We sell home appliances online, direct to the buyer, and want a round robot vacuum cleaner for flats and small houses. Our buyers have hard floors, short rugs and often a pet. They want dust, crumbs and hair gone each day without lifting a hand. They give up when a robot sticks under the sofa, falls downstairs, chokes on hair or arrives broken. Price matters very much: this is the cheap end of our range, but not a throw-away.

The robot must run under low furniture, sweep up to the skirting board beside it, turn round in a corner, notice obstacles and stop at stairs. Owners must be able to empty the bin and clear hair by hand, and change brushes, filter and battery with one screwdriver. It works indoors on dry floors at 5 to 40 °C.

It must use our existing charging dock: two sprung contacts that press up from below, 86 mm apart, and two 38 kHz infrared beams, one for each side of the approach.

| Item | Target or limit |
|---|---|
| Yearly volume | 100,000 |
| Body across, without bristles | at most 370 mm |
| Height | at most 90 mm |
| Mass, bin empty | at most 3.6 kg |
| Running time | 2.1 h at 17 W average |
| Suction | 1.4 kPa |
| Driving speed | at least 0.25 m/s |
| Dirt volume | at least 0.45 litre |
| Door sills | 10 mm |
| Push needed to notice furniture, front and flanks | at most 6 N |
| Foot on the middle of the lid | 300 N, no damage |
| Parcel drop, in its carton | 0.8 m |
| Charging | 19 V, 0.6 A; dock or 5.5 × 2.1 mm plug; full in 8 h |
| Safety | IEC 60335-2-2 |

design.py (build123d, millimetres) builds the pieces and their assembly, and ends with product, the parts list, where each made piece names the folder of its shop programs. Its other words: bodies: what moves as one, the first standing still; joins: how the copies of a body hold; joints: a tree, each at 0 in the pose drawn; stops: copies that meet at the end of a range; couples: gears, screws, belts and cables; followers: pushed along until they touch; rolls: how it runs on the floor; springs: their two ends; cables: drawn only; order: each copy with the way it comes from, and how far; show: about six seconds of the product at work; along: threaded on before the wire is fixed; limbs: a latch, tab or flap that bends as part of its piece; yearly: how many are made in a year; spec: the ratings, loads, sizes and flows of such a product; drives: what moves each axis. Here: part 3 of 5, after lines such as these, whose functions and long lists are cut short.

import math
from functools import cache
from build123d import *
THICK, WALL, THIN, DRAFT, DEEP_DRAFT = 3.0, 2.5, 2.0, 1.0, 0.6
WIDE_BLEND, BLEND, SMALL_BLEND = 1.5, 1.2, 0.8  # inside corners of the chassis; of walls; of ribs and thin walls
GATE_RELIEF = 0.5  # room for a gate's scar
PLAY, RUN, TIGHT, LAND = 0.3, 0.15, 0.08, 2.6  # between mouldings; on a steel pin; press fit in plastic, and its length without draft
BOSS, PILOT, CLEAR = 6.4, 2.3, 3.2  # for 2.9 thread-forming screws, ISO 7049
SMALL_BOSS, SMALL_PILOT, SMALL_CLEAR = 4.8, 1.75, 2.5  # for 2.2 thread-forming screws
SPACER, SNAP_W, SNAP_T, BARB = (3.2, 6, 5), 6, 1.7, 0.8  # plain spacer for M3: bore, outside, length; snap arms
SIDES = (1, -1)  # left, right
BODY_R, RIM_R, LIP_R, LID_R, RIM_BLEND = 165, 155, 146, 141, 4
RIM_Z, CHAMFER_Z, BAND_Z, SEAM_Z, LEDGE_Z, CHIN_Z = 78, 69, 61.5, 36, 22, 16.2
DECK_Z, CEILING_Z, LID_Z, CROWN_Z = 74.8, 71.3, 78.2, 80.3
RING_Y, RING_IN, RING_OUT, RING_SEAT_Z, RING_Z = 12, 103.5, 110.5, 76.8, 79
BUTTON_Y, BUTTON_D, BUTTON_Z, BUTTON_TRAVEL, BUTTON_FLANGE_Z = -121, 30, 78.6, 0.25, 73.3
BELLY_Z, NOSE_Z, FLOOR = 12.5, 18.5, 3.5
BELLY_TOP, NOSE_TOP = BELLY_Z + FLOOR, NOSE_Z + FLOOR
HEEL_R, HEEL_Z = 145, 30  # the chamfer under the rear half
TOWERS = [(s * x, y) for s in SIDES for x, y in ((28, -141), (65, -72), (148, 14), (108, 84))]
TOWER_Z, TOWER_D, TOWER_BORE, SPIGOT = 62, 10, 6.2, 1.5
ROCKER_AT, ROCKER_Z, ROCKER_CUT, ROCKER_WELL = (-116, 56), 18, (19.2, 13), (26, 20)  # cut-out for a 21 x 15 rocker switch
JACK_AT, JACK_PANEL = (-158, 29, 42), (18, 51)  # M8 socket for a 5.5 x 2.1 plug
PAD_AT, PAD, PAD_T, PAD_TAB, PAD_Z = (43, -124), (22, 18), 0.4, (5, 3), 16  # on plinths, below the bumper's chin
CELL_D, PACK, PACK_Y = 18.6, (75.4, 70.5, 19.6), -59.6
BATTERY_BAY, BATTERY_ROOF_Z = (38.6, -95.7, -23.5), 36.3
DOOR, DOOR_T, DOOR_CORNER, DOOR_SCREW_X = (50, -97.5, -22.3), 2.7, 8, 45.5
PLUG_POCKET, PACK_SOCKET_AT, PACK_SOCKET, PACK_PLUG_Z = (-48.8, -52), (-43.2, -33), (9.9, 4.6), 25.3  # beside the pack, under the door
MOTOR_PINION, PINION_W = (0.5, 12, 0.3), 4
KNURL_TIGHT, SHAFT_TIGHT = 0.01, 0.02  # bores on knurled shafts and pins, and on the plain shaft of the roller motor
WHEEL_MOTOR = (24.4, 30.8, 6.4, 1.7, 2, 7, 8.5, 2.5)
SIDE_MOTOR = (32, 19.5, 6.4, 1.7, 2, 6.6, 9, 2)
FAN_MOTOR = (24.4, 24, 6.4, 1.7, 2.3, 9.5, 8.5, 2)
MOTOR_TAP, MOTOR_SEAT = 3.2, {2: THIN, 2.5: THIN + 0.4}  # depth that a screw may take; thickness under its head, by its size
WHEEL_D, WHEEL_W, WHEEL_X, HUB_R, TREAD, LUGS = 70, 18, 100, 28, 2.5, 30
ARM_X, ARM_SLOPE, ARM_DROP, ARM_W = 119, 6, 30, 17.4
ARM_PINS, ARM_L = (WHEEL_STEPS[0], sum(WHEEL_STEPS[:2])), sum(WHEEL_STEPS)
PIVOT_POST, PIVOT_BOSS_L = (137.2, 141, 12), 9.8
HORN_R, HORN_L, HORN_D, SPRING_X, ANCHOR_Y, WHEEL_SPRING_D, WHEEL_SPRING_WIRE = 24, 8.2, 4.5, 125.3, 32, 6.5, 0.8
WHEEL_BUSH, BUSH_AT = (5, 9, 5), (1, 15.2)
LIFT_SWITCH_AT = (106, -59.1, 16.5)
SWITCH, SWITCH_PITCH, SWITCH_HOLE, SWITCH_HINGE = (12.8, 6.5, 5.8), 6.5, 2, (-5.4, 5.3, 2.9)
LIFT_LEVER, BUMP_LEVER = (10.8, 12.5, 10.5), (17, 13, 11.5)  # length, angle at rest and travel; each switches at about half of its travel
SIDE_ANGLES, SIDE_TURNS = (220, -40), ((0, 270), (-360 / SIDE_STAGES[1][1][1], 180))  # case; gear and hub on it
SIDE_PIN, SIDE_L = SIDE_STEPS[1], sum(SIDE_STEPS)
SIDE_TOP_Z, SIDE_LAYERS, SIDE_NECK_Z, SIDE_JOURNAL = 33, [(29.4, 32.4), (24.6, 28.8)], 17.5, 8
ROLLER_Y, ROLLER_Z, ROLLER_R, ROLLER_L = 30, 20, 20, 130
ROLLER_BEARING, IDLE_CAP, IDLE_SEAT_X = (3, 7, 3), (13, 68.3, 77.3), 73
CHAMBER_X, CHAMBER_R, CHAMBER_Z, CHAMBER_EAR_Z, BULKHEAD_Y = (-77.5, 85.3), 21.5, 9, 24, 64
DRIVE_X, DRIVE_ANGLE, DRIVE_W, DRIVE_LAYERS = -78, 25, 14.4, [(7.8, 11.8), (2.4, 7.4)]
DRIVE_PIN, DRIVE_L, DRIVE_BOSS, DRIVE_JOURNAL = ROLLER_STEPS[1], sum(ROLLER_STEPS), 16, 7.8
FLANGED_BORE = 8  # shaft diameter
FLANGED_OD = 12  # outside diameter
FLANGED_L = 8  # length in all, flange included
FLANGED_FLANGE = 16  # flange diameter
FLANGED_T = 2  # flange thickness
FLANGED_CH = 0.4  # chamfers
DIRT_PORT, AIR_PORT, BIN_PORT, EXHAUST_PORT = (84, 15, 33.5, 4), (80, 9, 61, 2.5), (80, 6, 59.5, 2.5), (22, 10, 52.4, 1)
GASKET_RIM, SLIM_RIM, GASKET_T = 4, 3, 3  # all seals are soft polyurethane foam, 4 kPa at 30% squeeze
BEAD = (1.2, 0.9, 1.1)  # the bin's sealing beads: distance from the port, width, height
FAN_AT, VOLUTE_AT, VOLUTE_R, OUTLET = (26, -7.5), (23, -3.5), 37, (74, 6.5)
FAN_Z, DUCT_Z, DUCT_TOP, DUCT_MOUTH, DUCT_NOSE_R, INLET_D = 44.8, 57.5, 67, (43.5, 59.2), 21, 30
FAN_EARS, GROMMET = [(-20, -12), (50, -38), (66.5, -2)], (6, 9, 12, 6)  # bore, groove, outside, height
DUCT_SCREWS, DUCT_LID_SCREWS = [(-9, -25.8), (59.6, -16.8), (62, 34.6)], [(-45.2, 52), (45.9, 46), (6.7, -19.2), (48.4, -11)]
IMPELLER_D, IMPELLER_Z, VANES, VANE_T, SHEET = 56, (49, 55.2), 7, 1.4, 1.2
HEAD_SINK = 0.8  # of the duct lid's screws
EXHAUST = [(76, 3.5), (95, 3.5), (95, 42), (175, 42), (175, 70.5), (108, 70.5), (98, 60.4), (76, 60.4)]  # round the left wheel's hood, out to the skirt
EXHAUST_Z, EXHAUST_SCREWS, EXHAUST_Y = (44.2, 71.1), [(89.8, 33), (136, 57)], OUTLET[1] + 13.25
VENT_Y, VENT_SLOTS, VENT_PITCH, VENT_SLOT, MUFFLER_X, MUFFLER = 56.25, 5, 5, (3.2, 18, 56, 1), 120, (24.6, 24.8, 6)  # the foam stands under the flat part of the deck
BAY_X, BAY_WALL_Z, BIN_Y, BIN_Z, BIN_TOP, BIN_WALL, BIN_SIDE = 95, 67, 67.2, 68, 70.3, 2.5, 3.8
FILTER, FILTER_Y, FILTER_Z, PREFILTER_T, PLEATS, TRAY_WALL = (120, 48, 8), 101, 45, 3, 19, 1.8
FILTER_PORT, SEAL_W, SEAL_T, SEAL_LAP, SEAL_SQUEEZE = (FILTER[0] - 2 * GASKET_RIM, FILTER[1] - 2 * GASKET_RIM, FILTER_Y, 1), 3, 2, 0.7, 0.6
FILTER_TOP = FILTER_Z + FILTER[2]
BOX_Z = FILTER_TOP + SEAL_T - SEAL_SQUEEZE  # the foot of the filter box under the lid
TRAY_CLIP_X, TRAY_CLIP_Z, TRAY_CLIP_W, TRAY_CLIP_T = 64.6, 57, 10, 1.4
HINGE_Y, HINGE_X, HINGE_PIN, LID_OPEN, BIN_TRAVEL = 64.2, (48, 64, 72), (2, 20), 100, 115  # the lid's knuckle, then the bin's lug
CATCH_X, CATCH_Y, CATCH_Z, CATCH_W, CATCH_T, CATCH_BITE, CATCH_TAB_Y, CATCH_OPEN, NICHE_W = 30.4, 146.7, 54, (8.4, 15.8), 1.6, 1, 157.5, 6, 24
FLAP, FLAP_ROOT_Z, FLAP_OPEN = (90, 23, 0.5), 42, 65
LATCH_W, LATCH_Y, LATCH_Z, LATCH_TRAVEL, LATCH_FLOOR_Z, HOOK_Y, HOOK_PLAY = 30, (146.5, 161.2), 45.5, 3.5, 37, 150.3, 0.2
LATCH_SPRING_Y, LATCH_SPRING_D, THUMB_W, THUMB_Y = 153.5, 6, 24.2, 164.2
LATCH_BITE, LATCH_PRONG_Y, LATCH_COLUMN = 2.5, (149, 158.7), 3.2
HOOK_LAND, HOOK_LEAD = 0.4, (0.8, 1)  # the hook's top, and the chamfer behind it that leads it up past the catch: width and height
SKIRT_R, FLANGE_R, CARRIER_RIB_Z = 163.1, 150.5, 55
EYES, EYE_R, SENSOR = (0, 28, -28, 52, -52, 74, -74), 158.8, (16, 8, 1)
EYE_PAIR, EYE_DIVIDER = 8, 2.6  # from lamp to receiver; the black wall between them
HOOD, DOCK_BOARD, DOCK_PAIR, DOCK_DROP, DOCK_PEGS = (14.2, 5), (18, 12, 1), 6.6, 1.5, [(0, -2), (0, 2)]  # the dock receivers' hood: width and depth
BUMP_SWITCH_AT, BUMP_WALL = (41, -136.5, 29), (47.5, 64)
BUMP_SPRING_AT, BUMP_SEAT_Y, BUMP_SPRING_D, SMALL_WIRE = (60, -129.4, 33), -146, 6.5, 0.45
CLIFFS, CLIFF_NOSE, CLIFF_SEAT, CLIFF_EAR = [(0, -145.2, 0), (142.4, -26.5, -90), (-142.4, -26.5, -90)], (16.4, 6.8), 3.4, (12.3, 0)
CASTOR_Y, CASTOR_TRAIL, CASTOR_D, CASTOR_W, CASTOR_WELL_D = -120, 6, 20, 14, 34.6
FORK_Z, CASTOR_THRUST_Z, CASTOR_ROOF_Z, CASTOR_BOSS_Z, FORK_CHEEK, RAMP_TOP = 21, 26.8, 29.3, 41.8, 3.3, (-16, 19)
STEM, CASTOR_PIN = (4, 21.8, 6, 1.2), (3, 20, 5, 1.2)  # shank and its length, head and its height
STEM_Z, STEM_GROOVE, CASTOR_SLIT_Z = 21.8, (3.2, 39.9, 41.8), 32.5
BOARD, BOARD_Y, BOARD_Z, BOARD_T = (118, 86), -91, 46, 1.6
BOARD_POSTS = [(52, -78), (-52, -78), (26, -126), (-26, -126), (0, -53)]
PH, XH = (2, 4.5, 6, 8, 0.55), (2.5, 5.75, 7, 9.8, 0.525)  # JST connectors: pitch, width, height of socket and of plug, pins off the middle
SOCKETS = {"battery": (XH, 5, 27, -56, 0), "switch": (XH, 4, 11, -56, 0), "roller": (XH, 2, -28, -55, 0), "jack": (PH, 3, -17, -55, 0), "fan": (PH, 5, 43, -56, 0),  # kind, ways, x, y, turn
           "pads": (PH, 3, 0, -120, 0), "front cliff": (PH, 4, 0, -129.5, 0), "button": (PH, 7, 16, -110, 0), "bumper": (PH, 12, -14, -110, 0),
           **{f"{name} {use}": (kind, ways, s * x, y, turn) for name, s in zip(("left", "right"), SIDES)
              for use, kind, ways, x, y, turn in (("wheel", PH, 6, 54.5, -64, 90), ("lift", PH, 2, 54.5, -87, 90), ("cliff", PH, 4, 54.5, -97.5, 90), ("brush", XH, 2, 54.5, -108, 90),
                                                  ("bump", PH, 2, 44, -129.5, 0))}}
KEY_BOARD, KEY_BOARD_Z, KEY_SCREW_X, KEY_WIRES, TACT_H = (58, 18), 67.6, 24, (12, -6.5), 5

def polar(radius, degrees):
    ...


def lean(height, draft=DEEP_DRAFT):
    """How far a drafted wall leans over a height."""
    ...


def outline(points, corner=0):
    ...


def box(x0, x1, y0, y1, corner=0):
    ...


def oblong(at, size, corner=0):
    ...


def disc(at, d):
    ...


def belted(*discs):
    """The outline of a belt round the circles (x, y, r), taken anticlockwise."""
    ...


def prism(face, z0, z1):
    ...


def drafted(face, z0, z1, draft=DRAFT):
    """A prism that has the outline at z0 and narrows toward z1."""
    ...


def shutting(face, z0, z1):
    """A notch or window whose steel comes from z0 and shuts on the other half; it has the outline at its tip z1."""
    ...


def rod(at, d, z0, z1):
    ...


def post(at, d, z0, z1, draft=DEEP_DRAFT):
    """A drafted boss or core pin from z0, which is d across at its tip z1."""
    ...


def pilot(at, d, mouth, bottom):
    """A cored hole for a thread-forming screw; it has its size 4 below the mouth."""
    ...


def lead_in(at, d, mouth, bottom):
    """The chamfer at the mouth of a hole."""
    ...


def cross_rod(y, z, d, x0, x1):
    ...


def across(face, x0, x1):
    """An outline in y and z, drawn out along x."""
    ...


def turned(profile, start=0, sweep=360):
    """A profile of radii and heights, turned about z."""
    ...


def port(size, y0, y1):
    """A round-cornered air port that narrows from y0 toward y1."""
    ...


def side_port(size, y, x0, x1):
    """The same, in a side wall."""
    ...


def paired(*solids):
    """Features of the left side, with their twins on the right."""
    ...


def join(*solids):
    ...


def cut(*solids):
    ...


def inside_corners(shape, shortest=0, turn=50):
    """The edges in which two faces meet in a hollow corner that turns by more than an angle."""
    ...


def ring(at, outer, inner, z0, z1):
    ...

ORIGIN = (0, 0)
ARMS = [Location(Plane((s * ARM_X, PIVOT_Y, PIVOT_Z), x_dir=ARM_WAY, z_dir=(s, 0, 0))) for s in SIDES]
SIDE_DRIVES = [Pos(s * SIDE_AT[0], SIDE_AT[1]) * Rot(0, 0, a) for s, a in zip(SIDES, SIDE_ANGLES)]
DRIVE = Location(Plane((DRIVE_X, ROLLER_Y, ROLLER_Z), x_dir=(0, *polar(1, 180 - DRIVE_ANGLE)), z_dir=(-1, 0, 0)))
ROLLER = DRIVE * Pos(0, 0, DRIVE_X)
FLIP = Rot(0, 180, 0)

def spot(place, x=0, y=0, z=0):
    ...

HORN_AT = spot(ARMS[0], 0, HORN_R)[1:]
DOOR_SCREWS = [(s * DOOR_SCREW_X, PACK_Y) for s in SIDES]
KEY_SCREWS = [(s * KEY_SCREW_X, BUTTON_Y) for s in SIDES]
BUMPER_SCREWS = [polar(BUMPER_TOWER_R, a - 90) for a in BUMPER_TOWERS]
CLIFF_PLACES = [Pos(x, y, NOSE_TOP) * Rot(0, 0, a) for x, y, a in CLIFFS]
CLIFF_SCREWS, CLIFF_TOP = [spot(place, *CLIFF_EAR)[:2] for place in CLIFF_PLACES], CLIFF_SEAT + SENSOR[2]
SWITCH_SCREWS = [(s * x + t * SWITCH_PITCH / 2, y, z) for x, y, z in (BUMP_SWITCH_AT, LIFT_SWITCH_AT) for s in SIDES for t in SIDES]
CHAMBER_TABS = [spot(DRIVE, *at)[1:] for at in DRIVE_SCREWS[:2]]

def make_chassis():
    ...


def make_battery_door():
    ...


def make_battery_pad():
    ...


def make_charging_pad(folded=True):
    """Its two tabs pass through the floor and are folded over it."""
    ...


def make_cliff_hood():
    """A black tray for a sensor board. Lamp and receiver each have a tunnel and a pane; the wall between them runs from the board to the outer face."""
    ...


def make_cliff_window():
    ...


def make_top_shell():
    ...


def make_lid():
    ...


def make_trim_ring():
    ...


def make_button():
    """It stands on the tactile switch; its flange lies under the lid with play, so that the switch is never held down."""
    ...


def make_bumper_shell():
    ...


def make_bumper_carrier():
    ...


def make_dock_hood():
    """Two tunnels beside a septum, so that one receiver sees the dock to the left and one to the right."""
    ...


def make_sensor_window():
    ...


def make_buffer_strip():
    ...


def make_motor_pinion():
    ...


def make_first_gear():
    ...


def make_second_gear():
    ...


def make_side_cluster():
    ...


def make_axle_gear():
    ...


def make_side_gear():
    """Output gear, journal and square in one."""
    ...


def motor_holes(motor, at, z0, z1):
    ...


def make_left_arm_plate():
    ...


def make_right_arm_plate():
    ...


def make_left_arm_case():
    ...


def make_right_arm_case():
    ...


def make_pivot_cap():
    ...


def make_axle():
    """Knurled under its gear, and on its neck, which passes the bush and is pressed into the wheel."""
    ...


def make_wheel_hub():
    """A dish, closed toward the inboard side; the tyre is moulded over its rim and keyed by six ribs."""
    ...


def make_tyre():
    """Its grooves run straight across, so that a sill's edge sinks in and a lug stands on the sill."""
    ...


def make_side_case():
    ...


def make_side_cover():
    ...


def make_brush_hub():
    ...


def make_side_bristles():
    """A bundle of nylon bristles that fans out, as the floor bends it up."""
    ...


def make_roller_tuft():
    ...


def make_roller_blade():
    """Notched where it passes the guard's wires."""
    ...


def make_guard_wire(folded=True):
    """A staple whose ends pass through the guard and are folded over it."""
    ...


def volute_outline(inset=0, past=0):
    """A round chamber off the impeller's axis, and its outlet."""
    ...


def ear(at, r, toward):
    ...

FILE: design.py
def make_volute():
    floor = FAN_Z + THIN
    with BuildPart() as volute:
        join(*(drafted(face, FAN_Z, DUCT_Z) for face in volute_outline()), *(post(at, SMALL_BOSS, FAN_Z, DUCT_Z) for at in DUCT_SCREWS),
             *(prism(ear(at, GROMMET[2] / 2 + 0.8, toward), FAN_Z, floor) for at, toward in zip(FAN_EARS, (VOLUTE_AT, VOLUTE_AT, (FAN_EARS[2][0], 20)))))
        cut(*(drafted(face, DUCT_Z, floor) for face in volute_outline(THIN, 1)))
        fillet(inside_corners(volute.part, 16), THIN / 2)
        cut(*motor_holes(FAN_MOTOR, FAN_AT, FAN_Z, floor), *(rod(at, GROMMET[1], FAN_Z, floor) for at in FAN_EARS), *(pilot(at, SMALL_PILOT, DUCT_Z, floor) for at in DUCT_SCREWS))
    return volute.part


def duct_outline(inset=0, past=0):
    """A flat funnel from the bulkhead's port to the fan's eye."""
    half, mouth = DUCT_MOUTH
    with BuildSketch() as funnel:
        add(belted((*FAN_AT, DUCT_NOSE_R - inset), (half - 8, 90, 8 - inset), (8 - half, 90, 8 - inset), (8 - half, 48, 8 - inset)))
        add(box(-100, 100, -100, mouth + past), mode=Mode.INTERSECT)
    return funnel.face()


def make_duct():
    floor = DUCT_Z + THIN
    with BuildPart() as duct:
        join(drafted(duct_outline(), DUCT_Z, DUCT_TOP), *(prism(face, DUCT_Z, floor) for face in volute_outline()), *(rod(at, 6, DUCT_Z, floor) for at in DUCT_SCREWS),
             drafted(box(-DUCT_MOUTH[0], DUCT_MOUTH[0], DUCT_MOUTH[1] - THIN, DUCT_MOUTH[1]), DUCT_Z, AIR_PORT[2] - AIR_PORT[1] / 2 - THIN))  # the flange under its mouth
        fillet(inside_corners(duct.part, 20), SMALL_BLEND)
        join(*(post(at, SMALL_BOSS, DUCT_Z, DUCT_TOP) for at in DUCT_LID_SCREWS))
        cut(drafted(duct_outline(THIN, 1), DUCT_TOP, floor))
        fillet(inside_corners(duct.part, 10).filter_by(lambda edge: duct_outline(1).is_inside((edge @ 0.5) - Vector(0, 0, floor))), THIN / 2)
        cut(rod(FAN_AT, INLET_D + 3.4, DUCT_Z, floor), *(rod(at, SMALL_CLEAR, DUCT_Z, floor) for at in DUCT_SCREWS),
            *(pilot(at, SMALL_PILOT, DUCT_TOP, DUCT_Z + 1.2) for at in DUCT_LID_SCREWS))
    return duct.part


def make_duct_lid():
    with BuildPart() as lid:
        join(prism(duct_outline(0, -0.2), 0, THIN), *(rod(at, 7, 0, THIN) for at in DUCT_LID_SCREWS))
        with Locations(*[(*at, THIN) for at in DUCT_LID_SCREWS]):
            CounterBoreHole(SMALL_CLEAR / 2, 2.3, HEAD_SINK)
    return lid.part


def make_impeller():
    """A back plate with backward-curved vanes, for turning clockwise seen from above."""
    height, r = IMPELLER_Z[1] - IMPELLER_Z[0], IMPELLER_D / 2
    with BuildSketch() as vane:
        with BuildLine() as camber:
            ThreePointArc(polar(INLET_D / 2 - 2, 0), polar(20, 36), polar(r - 1, 66))
        SlotArc(camber.edge(), VANE_T)
    with BuildPart() as impeller:
        Cylinder(r + 1, SHEET, align=(Align.CENTER, Align.CENTER, Align.MIN))
        add(post(ORIGIN, 5.4, SHEET, height - 1, 8))
        with PolarLocations(0, VANES):
            add(drafted(vane.face(), SHEET, height + 1))
        fillet(inside_corners(impeller.part), SHEET / 2)
        add(rod(ORIGIN, 2 * r, 0, height + 1), mode=Mode.INTERSECT)
        cut(ring(ORIGIN, IMPELLER_D + 2, INLET_D - PLAY, height, height + 2))  # the vanes' inner ends centre the shroud
        Hole((FAN_MOTOR[4] - KNURL_TIGHT) / 2)
    return impeller.part


def make_impeller_shroud():
    r, eye = IMPELLER_D / 2, INLET_D / 2
    with BuildPart() as shroud:
        with BuildSketch(Plane.XZ):
            Polygon((eye - 0.1, 0), (r, 0), (r, SHEET), (eye + SHEET, SHEET), (eye + SHEET - 0.1, 4), (eye, 4), align=None)
            fillet(vertices().filter_by(lambda v: (v.X, v.Y) == (eye + SHEET, SHEET)), SHEET / 2)
        revolve(axis=Axis.Z)
    return shroud.part


def exhaust_room(inset):
    """The exhaust duct as one lump, inset from its outside."""
    return drafted(Face(outline(EXHAUST).outer_wire().offset_2d(-inset, Kind.INTERSECTION)) if inset else outline(EXHAUST), EXHAUST_Z[1], EXHAUST_Z[0] + inset, DEEP_DRAFT)


def exhaust_reach():
    """It ends just short of the skirt, in a square face that the parting crosses."""
    return turned([(0, EXHAUST_Z[0]), (BODY_R - 3.3, EXHAUST_Z[0]), (BODY_R - 3.3, CHAMFER_Z - 2.2), (BODY_R - 8.2, EXHAUST_Z[1]), (0, EXHAUST_Z[1])], -10, 60)


def exhaust_inlet(reach=1):
    return side_port(EXHAUST_PORT, EXHAUST_Y, EXHAUST[0][0] - reach, EXHAUST[0][0] + 4)


def make_exhaust_duct():
    """A trough from the volute to the vents in the skirt; the deck is its roof."""
    with BuildPart() as duct:
        add(exhaust_room(0))
        cut(exhaust_room(THIN))
        fillet(inside_corners(duct.part), THIN / 2)
        add(exhaust_reach(), mode=Mode.INTERSECT)
        cut(exhaust_inlet(), *(rod(at, CLEAR, *EXHAUST_Z) for at in EXHAUST_SCREWS))
    return duct.part


def make_exhaust_filter():
    """Open-cell foam, which also muffles the fan."""
    with BuildPart() as foam:
        with BuildSketch():
            RectangleRounded(*MUFFLER[:2], 1)
        extrude(amount=MUFFLER[2])
    return foam.part

def gasket(size, rim, thickness=GASKET_T):
    """Drawn as cut; it is squeezed by about 30%."""
    with BuildPart() as foam:
        with BuildSketch():
            RectangleRounded(size[0] + 2 * rim, size[1] + 2 * rim, size[3] + rim / 2)
            RectangleRounded(size[0], size[1], size[3], mode=Mode.SUBTRACT)
        extrude(amount=thickness)
    return foam.part


def make_dirt_gasket():
    return gasket(DIRT_PORT, GASKET_RIM)


def make_air_gasket():
    return gasket(AIR_PORT, GASKET_RIM)


def make_collar_gasket():
    return gasket(BIN_PORT, SLIM_RIM)


def make_exhaust_gasket():
    return gasket(EXHAUST_PORT, SLIM_RIM)


def make_filter_gasket():
    return gasket(FILTER_PORT, GASKET_RIM, SEAL_T)


# ==== Bin

BIN_HALF, BIN_FRONT = BAY_X - 0.4 + lean(BIN_Z - BELLY_TOP), BIN_Y - lean(BIN_Z - CHAMBER_EAR_Z)
COLUMN_X = (-LATCH_W / 2 - LATCH_COLUMN, CATCH_X + NICHE_W / 2 + WALL)  # it holds the latch and the niche of the lid's catch
KNUCKLE_R = BIN_TOP - BIN_Z
COLLAR_Y = BIN_Y + BIN_WALL - lean(BIN_PORT[2] - CHAMBER_EAR_Z) + GASKET_T - 1


def on_wall(y, z, facing=1):
    """A place on the bulkhead or the bin's front wall, which lean alike; y is taken at the chamber's ears, and the place's z looks rearward or forward."""
    return Pos(0, y - lean(z - CHAMBER_EAR_Z), z) * Rot(DEEP_DRAFT - 90 * facing, 0, 0)


def bin_form(inset):
    """The bin as one lump, inset from its outside; its back continues the shell and the chassis."""
    half = BIN_HALF - inset * BIN_SIDE / BIN_WALL
    with BuildPart() as lump:
        add(turned([(0, BELLY_TOP + inset), (HEEL_R + 3.5 - inset / 2, BELLY_TOP + inset), (BODY_R - 0.4 - inset, HEEL_Z + inset / 2), (BODY_R - inset, BIN_Z), (0, BIN_Z)], 10, 160))
        add(drafted(box(-half, half, BIN_FRONT + inset, 200), BIN_Z, 0, DEEP_DRAFT), mode=Mode.INTERSECT)
    return lump.part


def bin_plan(gap):
    """The bin's mouth, round the column, less a gap all round."""
    half, grow = BIN_HALF - BIN_SIDE - gap, gap - lean(BIN_Z - BELLY_TOP)
    with BuildSketch() as plan:
        Circle(BODY_R - BIN_WALL - gap)
        add(box(-half, half, BIN_FRONT + BIN_WALL + gap, 200), mode=Mode.INTERSECT)
        add(box(COLUMN_X[0] - grow, COLUMN_X[1] + grow, LATCH_Y[0] - LATCH_COLUMN - grow, 200), mode=Mode.SUBTRACT)
    return plan.face()


def make_bin_seal():
    """It sticks under the lid; a narrow ledge in the bin's rim squeezes its edge."""
    with BuildPart() as seal:
        with BuildSketch():
            add(bin_plan(-SEAL_LAP))
            add(bin_plan(SEAL_W - SEAL_LAP), mode=Mode.SUBTRACT)
        extrude(amount=SEAL_T)
    return seal.part


def bin_ports():
    return [port(size, BIN_Y - 8, BIN_Y + 5) for size in (DIRT_PORT, BIN_PORT)]


def rim_wall(size, gap, wall, height, draft):
    """A wall round a port, at a gap from its edge."""
    inner, outer = (oblong(ORIGIN, (size[0] + 2 * g, size[1] + 2 * g), size[3] + g) for g in (gap + lean(height, draft), gap + wall))
    return drafted(outer, 0, height, draft) - drafted(inner, height, 0, draft)


def bin_hollows():
    """The latch's pocket with its thumb notch and a groove for its gate's scar, then the finger grip beneath and the catch's niche."""
    half, (front, rear) = LATCH_W / 2 + 0.4, LATCH_Y
    return [drafted(box(-half, half, front - 0.4, rear + 0.4), BIN_Z, LATCH_FLOOR_Z, DEEP_DRAFT),
            shutting(box(-THUMB_W / 2, THUMB_W / 2, rear - 2, BODY_R + 5), BIN_Z, LATCH_Z - LATCH_TRAVEL - PLAY),
            drafted(box(-3, 3, front - 0.4 - GATE_RELIEF, front + 2), BIN_Z, LATCH_Z, DEEP_DRAFT),
            drafted(box(-half - 0.2, half + 0.2, front - 0.7, rear + 0.4), BELLY_TOP - 1, LATCH_FLOOR_Z - WALL, DEEP_DRAFT),
            drafted(box(CATCH_X - NICHE_W / 2, CATCH_X + NICHE_W / 2, front - 0.7, BODY_R + 5), BELLY_TOP - 1, BIN_Z, DEEP_DRAFT)]


def catch_ramp(reach=0):
    """The barb in the niche, over which the lid's catch rides down."""
    wall, tip, half = CATCH_Y - 1.2, CATCH_Y + CATCH_BITE + reach, CATCH_W[0] / 2 - 0.4
    side = outline([(wall, CATCH_Z + 0.2), (tip, CATCH_Z + 0.2), (tip - 0.1, CATCH_Z + 1.2), (CATCH_Y - 0.3 + 2 * reach, BIN_Z), (wall, BIN_Z)])
    return across(side, CATCH_X - half, CATCH_X + half)


def hinge_width(x0, x1):
    """Narrows a knuckle away from its axis."""
    plan = box(x0, x1, 0, BIN_Y + 10)
    return drafted(plan, BIN_Z, BIN_TOP + 1, DEEP_DRAFT) + drafted(plan, BIN_Z, BIN_Z - 10, DEEP_DRAFT)


@cache
def make_bin():
    floor, (_, knuckle, end) = LATCH_FLOOR_Z, HINGE_X
    lug = across(belted((HINGE_Y, BIN_Z, KNUCKLE_R), (BIN_FRONT + 0.7, BIN_Z - 6.5, 0.5), (BIN_FRONT + 0.7, BIN_Z - 1.2, 0.5)), 0, BAY_X) & hinge_width(knuckle + PLAY, end)
    with BuildPart() as tub_:
        add(bin_form(0))
        cut(bin_form(BIN_WALL))
        add(drafted(box(*COLUMN_X, LATCH_Y[0] - LATCH_COLUMN, 200), BELLY_TOP, BIN_Z, DEEP_DRAFT) & bin_form(BIN_WALL / 2))
        fillet(inside_corners(tub_.part, turn=35), BLEND)
        pocket, notch, groove, *recesses = bin_hollows()
        cut(*recesses)
        fillet(inside_corners(tub_.part), BLEND)
        cut(pocket)
        fillet(inside_corners(tub_.part), BLEND / 2)
        cut(notch, groove)
        join(*paired(lug), *(rim_wall(size, BEAD[0], BEAD[1], BEAD[2] + 0.1, 5).moved(on_wall(BIN_Y + 0.1, size[2], -1)) for size in (DIRT_PORT, AIR_PORT)))
        cut(*bin_ports(), prism(bin_plan(-SEAL_LAP - PLAY), BIN_Z - SEAL_T + SEAL_SQUEEZE, BIN_Z),
            *paired(cross_rod(HINGE_Y, BIN_Z, HINGE_PIN[0] - KNURL_TIGHT, knuckle, end)))
        add(catch_ramp())
        # Slots for the latch's prongs, which hook under the bridge between them
        cut(*(prism(box(-SNAP_W / 2 - 0.5, SNAP_W / 2 + 0.5, *ends), floor - WALL - BLEND, floor + BLEND) for ends in ((LATCH_Y[0], LATCH_PRONG_Y[0] + 0.15), (LATCH_PRONG_Y[1] - 0.15, LATCH_Y[1]))))
    return tub_.part


def make_inlet_flap():
    """Taped along its top inside the dirt port: the air lifts it, and it falls shut on the dirt."""
    with BuildPart() as flap:
        with BuildSketch():
            RectangleRounded(*FLAP[:2], 2)
        extrude(amount=FLAP[2])
    return flap.part


def catch_width(width):
    return shutting(oblong((CATCH_X, CATCH_TAB_Y), (width, 25)), BIN_TOP, CATCH_Z - 6)


def catch_window():
    """Between the catch's two strips."""
    return shutting(box(CATCH_X - CATCH_W[0] / 2, CATCH_X + CATCH_W[0] / 2, CATCH_Y - 0.1, CATCH_TAB_Y), BIN_TOP, CATCH_Z)


def catch_room(front, floor):
    """The notch in the lid over the catch's tab."""
    return across(outline([(front, BIN_TOP), (front + 0.2, floor), (200, floor), (200, BIN_TOP)]), 0, BAY_X) & catch_width(CATCH_W[1])


def lid_catch():
    """A loop that springs over the barb. A thumb that lifts its tab bends it off the barb, and goes on to raise the lid."""
    y, t, foot = CATCH_Y, CATCH_T, CATCH_Z - WALL
    side = [(y - 0.1, BIN_Z + 1), (y + 0.1, foot + 0.6), (y + 0.7, foot), (CATCH_TAB_Y - 2, foot), (CATCH_TAB_Y - 1.6, foot - 1.5), (CATCH_TAB_Y - 0.1, foot - 1.5), (CATCH_TAB_Y, CATCH_Z),
            (y + t + 0.1, CATCH_Z), (y + t - 0.1, BIN_TOP), (y - 0.1, BIN_TOP)]
    return across(outline(side), 0, BAY_X) & catch_width(CATCH_W[1])


def collar_bore(reach=8):
    return port(BIN_PORT, BIN_Y - reach, FILTER_Y - FILTER_PORT[1] / 2 + 2)


def make_bin_lid():
    """It carries the filter box, so that the bin is open to tip out once the lid is up."""
    at, (start, end, _), front = (0, FILTER_Y), HINGE_X, FILTER_Y - FILTER_PORT[1] / 2 - 1
    fork = [(FILTER_PORT[0] / 2 + 1.5, 3), (TRAY_CLIP_X + 2, 2.8), (TRAY_CLIP_X + 2, 0.6), (TRAY_CLIP_X - 0.2, 0.15)]  # each shelf is forked round its clip
    shelf = [(x, FILTER_Y - s * (TRAY_CLIP_W / 2 + beside)) for s in SIDES for x, beside in fork[::s]]
    stop = Vector(BIN_FRONT + 0.05 - HINGE_Y, -4.2).rotate(Axis.Z, -LID_OPEN)  # this corner meets the bin's wall
    tail = [(stop.X, stop.Y), (0, -KNUCKLE_R + 0.1), (0, 0), (4, 0), (4, KNUCKLE_R), (0, KNUCKLE_R), (stop.X + 0.5, 1), (stop.X - 0.1, 0)]
    knuckle = (cross_rod(HINGE_Y, BIN_Z, 2 * KNUCKLE_R - 0.02, 0, BAY_X) + across(outline([(HINGE_Y + u, BIN_Z + v) for u, v in tail]), 0, BAY_X)) & hinge_width(start, end)
    with BuildPart() as lid:
        add(turned([(0, BIN_Z), (BODY_R, BIN_Z), (BODY_R, CHAMFER_Z), (BODY_R - 1.5, BIN_TOP), (0, BIN_TOP)], 10, 160))
        add(prism(box(-BIN_HALF, BIN_HALF, BIN_FRONT + 0.15, 200), 0, BIN_TOP), mode=Mode.INTERSECT)
        cut(catch_room(CATCH_Y + 1, BIN_Z - 1))
        # The filter box with its collar, the shelves for the tray's clips, and a rib out to the catch
        add(rim_wall(FILTER_PORT, 0.8, TRAY_WALL, BIN_Z - BOX_Z, DEEP_DRAFT).moved(Pos(*at, BIN_Z) * FLIP))
        fillet(inside_corners(lid.part, 30), TRAY_WALL / 2)
        add(port((BIN_PORT[0] + 3.2, BIN_PORT[1] + 3.2, BIN_PORT[2], BIN_PORT[3] + 1.6), front - 0.5, COLLAR_Y))
        fillet(inside_corners(lid.part, 30), SMALL_BLEND / 2)
        join(*paired(prism(outline(shelf), BOX_Z, TRAY_CLIP_Z - 0.1), knuckle),
             drafted(box(CATCH_X - 0.8, CATCH_X + 0.8, FILTER_Y + FILTER_PORT[1] / 2 + 1.5, LATCH_Y[0] - 6), BIN_Z, BIN_Z - 6), lid_catch())
        cut(prism(box(-LATCH_W / 2 - PLAY, LATCH_W / 2 + PLAY, LATCH_Y[0] - 0.2, HOOK_Y + 0.6), BIN_Z, BIN_TOP), collar_bore(), catch_window(),
            *paired(cross_rod(HINGE_Y, BIN_Z, HINGE_PIN[0] + RUN, start, end)))
    return lid.part


def tray_clip_width():
    """Narrows a clip and its window alike, toward the tab."""
    return shutting(oblong((TRAY_CLIP_X, FILTER_Y), (10, TRAY_CLIP_W - 1.4)), FILTER_Z - TRAY_WALL, BIN_Z)


def tray_passes():
    """The windows through which the mould reaches the clips' barbs."""
    step = FILTER_Z - TRAY_WALL
    blade = shutting(box(TRAY_CLIP_X - 1.2, TRAY_CLIP_X + 1, FILTER_Y - TRAY_CLIP_W, FILTER_Y + TRAY_CLIP_W), step, TRAY_CLIP_Z)
    return paired(blade & drafted(box(0, TRAY_CLIP_X + 0.15, 0, BODY_R), step, TRAY_CLIP_Z, DEEP_DRAFT) & tray_clip_width())


def make_filter_tray():
    """It holds foam and filter up against the lid's box; a fingertip on either clip's tab frees it."""
    at, cell, wall = (0, FILTER_Y), (FILTER_PORT[0] / 5, FILTER_PORT[1] / 2), TRAY_WALL
    step, grid, x, t, z = FILTER_Z - wall, FILTER_Z - PREFILTER_T, TRAY_CLIP_X, TRAY_CLIP_T, TRAY_CLIP_Z
    clip = [(x, FILTER_Z), (x + t + 0.2, FILTER_Z), (x + t, z + 2), (x + t - 0.1, z + 7), (x + 0.2, z + 7), (x + 0.1, z + 3), (x - BARB - 0.2, z + 0.5), (x - BARB - 0.2, z), (x, z)]
    with BuildPart() as tray:
        join(drafted(oblong(at, [s + 0.8 + 2 * wall for s in FILTER[:2]], 2.5), step, FILTER_TOP), drafted(oblong(at, [s + 0.4 + 2 * wall for s in FILTER_PORT[:2]], 2.5), step, grid - wall),
             *paired(prism(box(FILTER[0] / 2 + 1, x + t + 0.8, FILTER_Y - TRAY_CLIP_W / 2 - 3, FILTER_Y + TRAY_CLIP_W / 2 + 3), step, FILTER_Z),
                     prism(outline(clip), -FILTER_Y - TRAY_CLIP_W, TRAY_CLIP_W - FILTER_Y).moved(Location(Plane.XZ)) & tray_clip_width()))
        cut(drafted(oblong(at, [s + 0.6 for s in FILTER[:2]], 0.5), FILTER_TOP, FILTER_Z), drafted(oblong(at, [s + 0.4 for s in FILTER_PORT[:2]], 1), FILTER_Z, grid), *tray_passes())
        with Locations(at):
            with GridLocations(*cell, 5, 2):
                cut(prism(oblong(ORIGIN, [s - THIN for s in cell], 1), grid - wall, grid))
    return tray.part


def make_prefilter():
    with BuildPart() as foam:
        with BuildSketch():
            RectangleRounded(*FILTER_PORT[:2], FILTER_PORT[3])
        extrude(amount=PREFILTER_T)
    return foam.part


def make_latch():
    """Drawn on its side: x runs rearward and y upward. A thumb presses its shelf down; two barbed prongs keep it in the bin."""
    (front, rear), top, roof, catch = LATCH_Y, CEILING_Z + LATCH_BITE, BIN_Z - 0.4, LATCH_FLOOR_Z - WALL
    prong = [(0, LATCH_Z + 1), (0, catch), (BARB, catch), (BARB, catch - 0.6), (-0.2, catch - 3.2), (-1.1, catch - 3.2), (-1.5, LATCH_Z + 1)]
    side = outline([(front, LATCH_Z), (rear, LATCH_Z), (rear, LATCH_Z + 2.8), (front + 2.6, LATCH_Z + 2.8), (front + 2.6, roof - 2.6), (rear, roof - 2.6), (rear, roof),
                    (HOOK_Y, roof), (HOOK_Y, top - HOOK_LEAD[1]), (HOOK_Y - HOOK_LEAD[0], top), (HOOK_Y - HOOK_LEAD[0] - HOOK_LAND, top), (front, CEILING_Z - 0.4)])
    with BuildPart() as latch:
        join(*(drafted(side, 0, s * LATCH_W / 2, DEEP_DRAFT) for s in SIDES))
        join(*(drafted(box(rear - 1, THUMB_Y, LATCH_Z, LATCH_Z + 2.8), 0, s * (THUMB_W / 2 - 0.4), DEEP_DRAFT) for s in SIDES))  # the shelf comes out flush
        for y, toward in zip(LATCH_PRONG_Y, SIDES):
            join(*(drafted(outline([(y + toward * u, z) for u, z in prong[::toward]]), 0, s * SNAP_W / 2, DEEP_DRAFT) for s in SIDES))
        add(Solid.make_cylinder(1.9, LATCH_Z + 1 - LATCH_FLOOR_Z - LATCH_TRAVEL, Plane((LATCH_SPRING_Y, LATCH_Z + 1, 0), z_dir=(0, -1, 0))))  # spring peg and lower stop
    return latch.part


# ==== Castor

def make_castor_fork():
    """A keel and both cheeks run ahead of the roller as one ramp of 45 degrees, for door sills."""
    half, axle, (nose, brow) = CASTOR_W / 2, (CASTOR_TRAIL, CASTOR_D / 2), RAMP_TOP
    ramp = lambda y: (y, brow + nose - y)
    cheek = belted((*axle, 4), (CASTOR_TRAIL + 2.5, FORK_Z, 4), (-8.5, FORK_Z, 4), (-8.3, ramp(-8.3)[1] + 4 * math.sqrt(2), 4), (-0.3, ramp(-0.3)[1] + 4 * math.sqrt(2), 4))
    with BuildPart() as fork:
        add(across(cheek, -12, 12))
        add(paired(drafted(box(half + 0.15, half + FORK_CHEEK, -20, 20), FORK_Z + 0.5, 0, DEEP_DRAFT)), mode=Mode.INTERSECT)
        join(rod(ORIGIN, CASTOR_WELL_D - 2, FORK_Z, FORK_Z + 2.4), post(ORIGIN, 9, FORK_Z + 2.4, CASTOR_THRUST_Z),
             across(outline([(nose - 0.1, FORK_Z), ramp(nose), ramp(-5.6), (-5.1, ramp(-5.6)[1]), (-4.9, FORK_Z)]), -2, 2) & drafted(oblong(ORIGIN, (2.6, 40)), FORK_Z, 0, DEEP_DRAFT))
        cut(rod(ORIGIN, STEM[0] - TIGHT, FORK_Z, CASTOR_THRUST_Z), rod(ORIGIN, STEM[2] + PLAY, FORK_Z, STEM_Z), lead_in(ORIGIN, STEM[0] - TIGHT, STEM_Z, CASTOR_THRUST_Z),
            cross_rod(*axle, CASTOR_PIN[0] - TIGHT, -12, 12))
    return fork.part


def make_castor_roller():
    r, half = CASTOR_D / 2, CASTOR_W / 2
    with BuildPart() as roller:
        with BuildSketch(Plane.XZ):
            with BuildLine():
                ThreePointArc((r - 1.4, -half), (r, 0), (r - 1.4, half))
                side = [(r - 1.4, half), (r - 3, half), (r - 3.1, THIN / 2), (3.4, THIN / 2), (3.3, half), ((3 + RUN) / 2, half)]
                Polyline(*side, *((x, -z) for x, z in side[::-1]))
            make_face()
        revolve(axis=Axis.Z)
    return roller.part


def pin_profile(d, length, head, height):
    return [(0, -length), (d / 2 - 0.4, -length), (d / 2, 0.8 - length), (d / 2, 0), (head / 2, 0), (head / 2, height - 0.4), (head / 2 - 0.4, height), (0, height)]


def headed_pin(size):
    """Knurled where the fork grips it."""
    with BuildPart() as pin:
        with BuildSketch(Plane.XZ):
            Polygon(*pin_profile(*size), align=None)
        revolve(axis=Axis.Z)
    return pin.part


def make_castor_stem():
    """Its head stops under the fork; its groove snaps into the chassis, so the castor pulls out for cleaning."""
    d, low, high = STEM_GROOVE
    with BuildPart() as stem:
        add(headed_pin(STEM))
        cut(ring(ORIGIN, STEM[2], d, STEM_Z - high, STEM_Z - low))
    return stem.part


def make_castor_pin():
    return headed_pin(CASTOR_PIN)


# ==== Boards and springs

def board(size, thickness, holes=(), d=CLEAR):
    with BuildPart() as part:
        with BuildSketch():
            Rectangle(*size)
            for at in holes:
                add(disc(at, d), mode=Mode.SUBTRACT)
        extrude(amount=thickness)
    return part.part


BOARD_HOLES = [(x, y - BOARD_Y) for x, y in BOARD_POSTS]
KEY_HOLES = [(s * KEY_SCREW_X, 0) for s in SIDES]
DOCK_HOLES, DOCK_HOLE = [(x, y + DOCK_DROP) for x, y in DOCK_PEGS], 1.3


def make_main_board():
    return board(BOARD, BOARD_T, BOARD_HOLES)


def make_button_board():
    return board(KEY_BOARD, BOARD_T, KEY_HOLES, SMALL_CLEAR)


def make_sensor_board():
    return board(SENSOR[:2], SENSOR[2])


def make_dock_board():
    return board(DOCK_BOARD[:2], DOCK_BOARD[2], DOCK_HOLES, DOCK_HOLE)


WHEEL_SPRING_L = ANCHOR_Y - HORN_AT[0] - HORN_D / 2 - 0.05
BUMP_SPRING_L = BUMP_SPRING_AT[1] - BUMP_SEAT_Y
LATCH_SPRING_L = LATCH_Z - LATCH_FLOOR_Z


def coil(d, wire, length):
    with BuildPart() as spring:
        with BuildSketch():
            Circle(d / 2)
            Circle(d / 2 - wire, mode=Mode.SUBTRACT)
        extrude(amount=length)
    return spring.part


def make_wheel_spring():
    return coil(WHEEL_SPRING_D, WHEEL_SPRING_WIRE, WHEEL_SPRING_L)


def make_bumper_spring():
    return coil(BUMP_SPRING_D, SMALL_WIRE, BUMP_SPRING_L)


def make_latch_spring():
    return coil(LATCH_SPRING_D, SMALL_WIRE, LATCH_SPRING_L)


# ==== Bought parts

def motor_can(motor, encoder=False):
    """Its front lies on z = 0, with its two tapped holes along y. With plus on the tag at -x, a brush motor turns anticlockwise, seen from its shaft."""
    d, length, boss, boss_h, shaft, _, screws, thread = motor
    with BuildPart() as can:
        add(rod(ORIGIN, d, 4 - length, 0))
        fillet(can.edges().group_by(Axis.Z)[-1], 0.9)
        join(rod(ORIGIN, d - 1, -length, 4 - length), rod(ORIGIN, boss, -length - 1.2, boss_h), *(prism(oblong((s * d / 3, 0), (0.5, 2.4)), -length - 3, -length) for s in SIDES))
        if encoder:  # Hall board on the terminals, with its socket
            join(rod(ORIGIN, d - 1.4, -length - 3.8, -length - 2.4), prism(oblong((0, d / 2 - 3.4), (9, 3.6)), -length - 8, -length - 3))
        cut(rod(ORIGIN, shaft + 0.04, -length - 4, boss_h), *(rod((0, s * screws), thread, -MOTOR_TAP, 0) for s in SIDES))
    return can.part


def motor_rotor(motor, encoder=False, knurled=True):
    with BuildPart() as rotor:
        add(rod(ORIGIN, motor[4], -motor[1] - (7.5 if encoder else 1), motor[5]))
        chamfer(rotor.edges().group_by(Axis.Z)[-1], 0.2)
        if knurled:
            with PolarLocations(0, 2, angular_range=180):
                add(prism(oblong(ORIGIN, (motor[4] + 0.06, 0.2)), motor[5] - PINION_W, motor[5] - 0.6))
        if encoder:  # magnet disc
            add(rod(ORIGIN, 12, -motor[1] - 7.5, -motor[1] - 4.8))
    return rotor.part


def pan_screw(d, length, head, height, point):
    with BuildPart() as screw:
        with BuildSketch(Plane.XZ):
            Polygon((0, -length), (d * (0.1 if point > 1 else 0.38), -length), (d / 2, point - length), (d / 2, 0), (head / 2, 0), (head / 2, height * 0.55), (head * 0.33, height), (0, height), align=None)
        revolve(axis=Axis.Z)
        with Locations(Pos(0, 0, height), Pos(0, 0, height) * Rot(0, 0, 90)):
            Box(head * 0.5, head * 0.13, height * 1.1, mode=Mode.SUBTRACT)
    return screw.part


@cache
def tapping_screw(d, length):
    return pan_screw(d, length, *{2.9: (5.5, 2.4), 2.2: (4.2, 1.8), 1.6: (3, 1.3)}[d], 0.8 * d)


@cache
def machine_screw(d, length):
    return pan_screw(d, length, *{2: (4, 1.6), 2.5: (5, 2.1)}[d], 0.12 * d)


@cache
def dowel(d, length):
    with BuildPart() as pin:
        add(rod(ORIGIN, d, 0, length))
        chamfer(pin.edges().filter_by(GeomType.CIRCLE), d / 10)
    return pin.part


def make_hinge_pin():
    """Its knurl holds it in the bin's lug."""
    with BuildPart() as pin:
        add(dowel(*HINGE_PIN))
        with PolarLocations(0, 2, angular_range=180):
            add(prism(oblong(ORIGIN, (HINGE_PIN[0] + 0.06, 0.2)), 0.6, HINGE_X[2] - HINGE_X[1] - 1))
    return pin.part


@cache
def sleeve(bore, outside, length, edge=0):
    with BuildPart() as part:
        add(ring(ORIGIN, outside, bore, 0, length))
        if edge:
            chamfer(part.edges().filter_by(GeomType.CIRCLE), edge)
    return part.part


def make_switch_case():
    length, height, thick = SWITCH
    with BuildPart() as case:
        add(prism(box(-length / 2, length / 2, -1.5, height - 1.5, 0.4), 0, thick))
        join(*(prism(oblong((x, -3.25), (0.5, 3.5)), thick / 2 - 0.6, thick / 2 + 0.6) for x in (-5.08, 0, 5.08)))
        cut(*(rod((s * SWITCH_PITCH / 2, 0), SWITCH_HOLE, 0, thick) for s in SIDES), rod(SWITCH_HINGE, 1.3, 1.2, thick - 1.2))
    return case.part


def switch_lever(length):
    with BuildPart() as lever:
        join(rod(ORIGIN, 1.2, -1.6, 1.6), prism(box(0, length, -0.15, 0.15), -1.6, 1.6))
    return lever.part


def make_rocker_housing():
    with BuildPart() as housing:
        join(prism(oblong(ORIGIN, (21, 15), 1), 0, 2), prism(oblong(ORIGIN, (18.9, 12.7)), -12.5, 0), *(prism(oblong((x, 0), (0.8, 4.8)), -20, -12.5) for x in (0, 7)))
        with BuildSketch(Plane.XZ):  # snap wedges
            Polygon((9.4, -1.4), (10.15, -2.9), (9.4, -8), align=None)
            mirror(about=Plane.YZ)
        extrude(amount=2.9, both=True)
        cut(prism(oblong(ORIGIN, (16.9, 11.3)), -4.6, 2))
        with Locations(Location((0, 0, 1), (90, 0, 0))):
            Cylinder(0.65, 12.2, mode=Mode.SUBTRACT)
    return housing.part


def make_rocker():
    with BuildPart() as rocker:
        with BuildSketch(Plane.XZ):
            Circle(8.3)
            Polygon((0, 1.3), (8.3, 2.8), (8.3, -2), (-8.3, -2), (-8.3, 2.8), align=None, mode=Mode.INTERSECT)
        extrude(amount=5.5, both=True)
        Cylinder(0.6, 12.1, rotation=(90, 0, 0))
    return rocker.part


def make_jack():
    with BuildPart() as jack:
        join(rod(ORIGIN, 10, 0, 2), rod(ORIGIN, 8, -8, 0), rod(ORIGIN, 6.5, -13, -8))
        cut(ring(ORIGIN, 5.7, 2, -7, 2))
    return jack.part


def make_jack_nut():
    with BuildPart() as nut:
        with BuildSketch():
            RegularPolygon(6.5, 6, major_radius=False)
            Circle(4, mode=Mode.SUBTRACT)
        extrude(amount=4)
    return nut.part


def make_tact_body():
    with BuildPart() as body:
        join(prism(oblong(ORIGIN, (6, 6)), 0, 3.5), *(prism(oblong((0, y), (9, 0.7)), 0, 0.3) for y in (-2.25, 2.25)))
        cut(rod(ORIGIN, 3.7, 2.7 - BUTTON_TRAVEL, 3.5))
    return body.part


def make_tact_plunger():
    with BuildPart() as plunger:
        add(rod(ORIGIN, 3.5, 2.7, TACT_H))
    return plunger.part


def socket_mouth(kind, ways, tight=0):
    """Keyed by a tab through the slot in one wall."""
    pitch, width = kind[:2]
    return [oblong(ORIGIN, (pitch * ways + 0.6 + tight, width - 1.2 + tight)), box(-pitch * ways / 4, pitch * ways / 4, 0, width / 2)]


@cache
def socket(kind, ways):
    pitch, width, height = kind[:3]
    with BuildPart() as part:
        add(prism(oblong(ORIGIN, (pitch * (ways + 1) - 0.1, width)), 0, height))
        cut(*(prism(face, 1.5, height) for face in socket_mouth(kind, ways)))
    return part.part


@cache
def plug(kind, ways):
    pitch, width, height, top, _ = kind
    with BuildPart() as part:
        join(*(prism(face, 1.5, top) for face in socket_mouth(kind, ways, 0.04)), prism(oblong(ORIGIN, (pitch * (ways + 1) - 0.2, width)), top - 1, top))
    return part.part


def make_pack_socket():
    """A panel connector, mouth down; z = 0 is the panel's top."""
    length, width = PACK_SOCKET
    with BuildPart() as part:
        join(prism(oblong(ORIGIN, PACK_SOCKET), -8, 9), prism(oblong(ORIGIN, (3, width + 3)), 0, 1.5))
        add(across(outline([(s * (width / 2 + out), z) for s in SIDES for out, z in ((0, -6), (0.6, -THIN - 0.1), (0, -THIN - 0.1))[::s]]), -2, 2))  # snap wedges
        cut(prism(oblong(ORIGIN, (length - 1.4, width - 1.4)), -8, -1))
    return part.part


def make_pack_plug():
    length, width = PACK_SOCKET
    with BuildPart() as part:
        join(prism(oblong(ORIGIN, (length - 1.36, width - 1.36)), -8, -1), prism(oblong(ORIGIN, (length - 0.3, width - 0.4)), PACK_PLUG_Z - BATTERY_ROOF_Z - THIN, -8))
    return part.part


def make_grommet():
    bore, groove, outside, height = GROMMET
    with BuildPart() as part:
        add(ring(ORIGIN, outside, bore, 0, height))
        fillet(part.edges().filter_by(GeomType.CIRCLE), 0.6)
        cut(ring(ORIGIN, outside + 1, groove, (height - THIN) / 2, (height + THIN) / 2))
    return part.part


def make_fan_screw():
    with BuildPart() as screw:
        join(tapping_screw(2.9, 13), rod(ORIGIN, 10, 0, 0.8))
    return screw.part


def make_flanged_bush():
    with BuildPart() as bush:
        with Locations((0, 0, FLANGED_T - FLANGED_L)):
            Cylinder(FLANGED_OD / 2, FLANGED_L, align=(Align.CENTER, Align.CENTER, Align.MIN))
        Cylinder(FLANGED_FLANGE / 2, FLANGED_T, align=(Align.CENTER, Align.CENTER, Align.MIN))
        Cylinder(FLANGED_BORE / 2, 3 * FLANGED_L, mode=Mode.SUBTRACT)
        rims = bush.edges().filter_by(GeomType.CIRCLE).group_by(Axis.Z)
        chamfer(rims[0] + rims[-1], FLANGED_CH)
    return bush.part


def make_battery():
    with BuildPart() as pack:
        with BuildSketch(Plane.XZ):
            with Locations((0, PACK[2] / 2)):
                RectangleRounded(PACK[0], PACK[2], CELL_D / 2)
            with Locations(*[(k * CELL_D, z) for k in (-1, 0, 1) for z in (-3, PACK[2] + 3)]):  # the sleeve sinks in between the cells
                Circle(4.5, mode=Mode.SUBTRACT)
        extrude(amount=PACK[1] / 2, both=True)
    return pack.part


def make_pleated_filter():
    length, width, height = FILTER
    fold = [((FILTER_PORT[0] + 1) * (k / (2 * PLEATS) - 0.5), 0.6 + (height - 2) * (k % 2)) for k in range(2 * PLEATS + 1)]
    with BuildPart() as cartridge:
        with BuildSketch():
            RectangleRounded(length, width, 1)
            Rectangle(*FILTER_PORT[:2], mode=Mode.SUBTRACT)
        extrude(amount=height)
        with BuildSketch(Plane.XZ):
            Polygon(*fold, *((x, z + 0.9) for x, z in fold[::-1]), align=None)
        extrude(amount=FILTER_PORT[1] / 2 + 1, both=True)
    return cartridge.part


# ==== Where the pieces go

def down(at, z):
    """The seat of a screw that is driven from above."""
    return Pos(at[0], at[1], z)


def up(at, z):
    """The seat of a screw that is driven from below."""
    return Pos(at[0], at[1], z) * FLIP


def way(place, x=0, y=0, z=0):
    return [round(a - b, 6) for a, b in zip(spot(place, x, y, z), spot(place))]


def motor_screws(place, motor):
    return [place * Pos(0, s * motor[6], MOTOR_SEAT[motor[7]]) for s in SIDES]


def sockets(kind, ways):
    return [Pos(x, y, BOARD_Z + BOARD_T) * Rot(0, 0, turn) for k, n, x, y, turn in SOCKETS.values() if (k, n) == (kind, ways)]


HOME = Location()
WHEEL_MOTORS = [arm * Rot(0, 0, 90 - 90 * s) for s, arm in zip(SIDES, ARMS)]
AXLES = [arm * Pos(ARM_L, 0) for arm in ARMS]
WHEELS = [axle * Pos(0, 0, WHEEL_X - ARM_X) for axle in AXLES]
HORNS = [arm * Pos(0, s * HORN_R, HORN_L) for s, arm in zip(SIDES, ARMS)]
SIDE_MOTORS = [drive * Pos(SIDE_L, 0, SIDE_TOP_Z + THIN) * FLIP for drive in SIDE_DRIVES]
SIDE_GEARS = [drive * Rot(0, 0, turns[0]) for drive, turns in zip(SIDE_DRIVES, SIDE_TURNS)]
BRUSHES = [gear * Rot(0, 0, turns[1]) for gear, turns in zip(SIDE_GEARS, SIDE_TURNS)]
ROLLER_MOTOR_PLACE, FAN = DRIVE * Pos(DRIVE_L, 0), Pos(*FAN_AT, FAN_Z)
IDLE = ROLLER * Pos(0, 0, -ROLLER_L / 2) * FLIP
IDLE_BEARING = IDLE * Pos(0, 0, IDLE_SEAT_X - (ROLLER_L + ROLLER_BEARING[2]) / 2)
CASTOR_AXLE = Pos(0, CASTOR_Y + CASTOR_TRAIL, CASTOR_D / 2) * Rot(0, 90, 0)
BUMP_SWITCHES = [Pos(*BUMP_SWITCH_AT) * Pos(0, 0, SWITCH[2]) * Rot(180, 0, 0), Pos(-BUMP_SWITCH_AT[0], *BUMP_SWITCH_AT[1:]) * Rot(0, 0, 180)]
LIFT_SWITCHES = [Pos(*LIFT_SWITCH_AT), Pos(-LIFT_SWITCH_AT[0], *LIFT_SWITCH_AT[1:]) * Pos(0, 0, SWITCH[2]) * FLIP]
ROCKER, JACK, KEY = Pos(*ROCKER_AT, ROCKER_Z) * FLIP, Pos(*JACK_AT) * Rot(0, -90, 0), Pos(0, BUTTON_Y, KEY_BOARD_Z)
SENSORS = [*(place * Pos(0, 0, CLIFF_TOP) * FLIP for place in CLIFF_PLACES),
           *(Rot(0, 0, a) * Pos(0, -EYE_R, CARRIER_RIB_Z - SENSOR[1] / 2 - 0.1) * Rot(90, 0, 0) for a in EYES)]
DOCK = SENSORS[len(CLIFFS)] * Pos(0, -SENSOR[1])
WHEEL_SPRINGS = [Pos(s * SPRING_X, ANCHOR_Y, HORN_AT[1]) * Rot(90, 0, 0) for s in SIDES]
BUMP_SPRINGS = [Pos(s * BUMP_SPRING_AT[0], *BUMP_SPRING_AT[1:]) * Rot(90, 0, 0) for s in SIDES]
LATCH_SPRING, PACK_PLUG = Pos(0, LATCH_SPRING_Y, LATCH_FLOOR_Z), Pos(*PACK_SOCKET_AT, BATTERY_ROOF_Z + THIN)
PIVOTS = [arm * Pos(0, 0, PIVOT_POST[0] - ARM_X) for arm in ARMS]
FLAP_Z, FLAP_Y = FLAP_ROOT_Z + 4 - FLAP[1] / 2, BIN_Y + BIN_WALL - lean(FLAP_ROOT_Z - CHAMBER_EAR_Z) + FLAP[2] / 2
TAB_T = CHAMBER_X[0] + 2.9 - lean(CHAMBER_TABS[0][1] - CHAMBER_EAR_Z) - DRIVE_X

if __name__ == "__main__":
    bush, pinion_, sensor, tuft, bristles = sleeve(*WHEEL_BUSH, 0.3), make_motor_pinion(), make_sensor_board(), make_roller_tuft(), make_side_bristles()

    wheel_motor, wheel_shaft, side_motor, side_shaft = motor_can(WHEEL_MOTOR, True), motor_rotor(WHEEL_MOTOR, True), motor_can(SIDE_MOTOR), motor_rotor(SIDE_MOTOR)
    first_gear, second_gear, axle_gear, axle, hub, tyre = make_first_gear(), make_second_gear(), make_axle_gear(), make_axle(), make_wheel_hub(), make_tyre()
    side_case, side_cover, side_cluster, side_gear, brush_hub = make_side_case(), make_side_cover(), make_side_cluster(), make_side_gear(), make_brush_hub()
    cap, pad, cliff_hood, cliff_window, switch = make_pivot_cap(), make_charging_pad(), make_cliff_hood(), make_cliff_window(), make_switch_case()
    blade, wire, grommet, fan_screw, air_gasket, hinge_pin = make_roller_blade(), make_guard_wire(), make_grommet(), make_fan_screw(), make_air_gasket(), make_hinge_pin()
    wheel_spring, bumper_spring, lift_lever, bump_lever = make_wheel_spring(), make_bumper_spring(), switch_lever(LIFT_LEVER[0]), switch_lever(BUMP_LEVER[0])
    assembly = Compound(children=[
        HOME * make_chassis(),  # Chassis-1
        HOME * make_top_shell(),  # Top shell-1
        Pos(0, 0, DECK_Z) * make_lid(),  # Lid-1
        Pos(0, RING_Y, RING_SEAT_Z) * make_trim_ring(),  # Trim ring-1
        KEY * Pos(0, 0, TACT_H) * make_button(),  # Button-1
        KEY * Pos(0, 0, -BOARD_T) * make_button_board(),  # Button board-1
        KEY * make_tact_body(),  # Key switch-1
        KEY * make_tact_plunger(),  # Key plunger-1
        *[up(at, KEY_BOARD_Z - BOARD_T) * tapping_screw(2.2, 6.5) for at in KEY_SCREWS],  # Button board screw
        *[up(at, TOWER_Z - WALL) * tapping_screw(2.9, 13) for at in TOWERS],  # Shell screw
        Pos(0, BOARD_Y, BOARD_Z) * make_main_board(),  # Main board-1
        *[down(at, BOARD_Z + BOARD_T) * tapping_screw(2.9, 9.5) for at in BOARD_POSTS],  # Main board screw
        *[place * socket(PH, 2) for place in sockets(PH, 2)],  # PH2 socket
        *[place * plug(PH, 2) for place in sockets(PH, 2)],  # PH2 plug
        *[place * socket(PH, 3) for place in sockets(PH, 3)],  # PH3 socket
        *[place * plug(PH, 3) for place in sockets(PH, 3)],  # PH3 plug
        *[place * socket(PH, 4) for place in sockets(PH, 4)],  # PH4 socket
        *[place * plug(PH, 4) for place in sockets(PH, 4)],  # PH4 plug
        *[place * socket(PH, 5) for place in sockets(PH, 5)],  # PH5 socket
        *[place * plug(PH, 5) for place in sockets(PH, 5)],  # PH5 plug
        *[place * socket(PH, 6) for place in sockets(PH, 6)],  # PH6 socket
        *[place * plug(PH, 6) for place in sockets(PH, 6)],  # PH6 plug
        *[place * socket(PH, 7) for place in sockets(PH, 7)],  # PH7 socket
        *[place * plug(PH, 7) for place in sockets(PH, 7)],  # PH7 plug
        *[place * socket(PH, 12) for place in sockets(PH, 12)],  # PH12 socket
        *[place * plug(PH, 12) for place in sockets(PH, 12)],  # PH12 plug
        *[place * socket(XH, 2) for place in sockets(XH, 2)],  # XH2 socket
        *[place * plug(XH, 2) for place in sockets(XH, 2)],  # XH2 plug
        *[place * socket(XH, 4) for place in sockets(XH, 4)],  # XH4 socket
        *[place * plug(XH, 4) for place in sockets(XH, 4)],  # XH4 plug
        *[place * socket(XH, 5) for place in sockets(XH, 5)],  # XH5 socket
        *[place * plug(XH, 5) for place in sockets(XH, 5)],  # XH5 plug
        Pos(0, PACK_Y, BELLY_Z + DOOR_T) * make_battery(),  # Battery-1
        PACK_PLUG * make_pack_socket(),  # Battery socket-1
        PACK_PLUG * make_pack_plug(),  # Battery plug-1
        Pos(0, PACK_Y, BATTERY_ROOF_Z - 2) * make_battery_pad(),  # Battery pad-1
        Pos(0, 0, BELLY_Z) * make_battery_door(),  # Battery door-1
        *[up(at, BELLY_Z + DOOR_T / 2) * tapping_screw(2.2, 6.5) for at in DOOR_SCREWS],  # Door screw
        *[Pos(s * PAD_AT[0], PAD_AT[1], PAD_Z) * pad for s in SIDES],  # Charging pad
        JACK * make_jack(),  # Charging jack-1
        JACK * Pos(0, 0, -WALL - 4) * make_jack_nut(),  # Jack nut-1
        ROCKER * make_rocker_housing(),  # Main switch-1
        ROCKER * Pos(0, 0, 1) * Rot(0, -10, 0) * make_rocker(),  # Main switch rocker-1
        *[place * cliff_hood for place in CLIFF_PLACES],  # Cliff hood
        *[place * Pos(s * EYE_PAIR / 2, 0, -FLOOR) * cliff_window for place in CLIFF_PLACES for s in SIDES],  # Cliff window
        *[down(at, NOSE_TOP + CLIFF_TOP) * tapping_screw(2.2, 6.5) for at in CLIFF_SCREWS],  # Cliff hood screw
        *[place * sensor for place in SENSORS],  # Sensor board
        DOCK * make_dock_hood(),  # Dock hood-1
        DOCK * Pos(0, -DOCK_DROP, -HOOD[1] - DOCK_BOARD[2]) * make_dock_board(),  # Dock board-1
        *[place * switch for place in BUMP_SWITCHES],  # Bump switch
        *[place * Pos(*SWITCH_HINGE) * Rot(0, 0, BUMP_LEVER[1]) * bump_lever for place in BUMP_SWITCHES],  # Bump switch lever
        *[place * switch for place in LIFT_SWITCHES],  # Microswitch
        *[place * Pos(*SWITCH_HINGE) * Rot(0, 0, LIFT_LEVER[1]) * lift_lever for place in LIFT_SWITCHES],  # Microswitch lever
        *[down(at, at[2] + SWITCH[2]) * tapping_screw(1.6, 9.5) for at in SWITCH_SCREWS],  # Microswitch screw
        HOME * make_bumper_shell(),  # Bumper shell-1
        HOME * make_bumper_carrier(),  # Bumper carrier-1
        HOME * make_sensor_window(),  # Sensor window-1
        HOME * make_buffer_strip(),  # Buffer strip-1
        *[up(at, CARRIER_RIB_Z - THIN) * tapping_screw(2.2, 9.5) for at in BUMPER_SCREWS],  # Bumper screw
        *[place * bumper_spring for place in BUMP_SPRINGS],  # Bumper spring
        ARMS[0] * make_left_arm_plate(),  # Left arm plate-1
        ARMS[0] * make_left_arm_case(),  # Left arm case-1
        ARMS[1] * make_right_arm_plate(),  # Right arm plate-1
        ARMS[1] * make_right_arm_case(),  # Right arm case-1
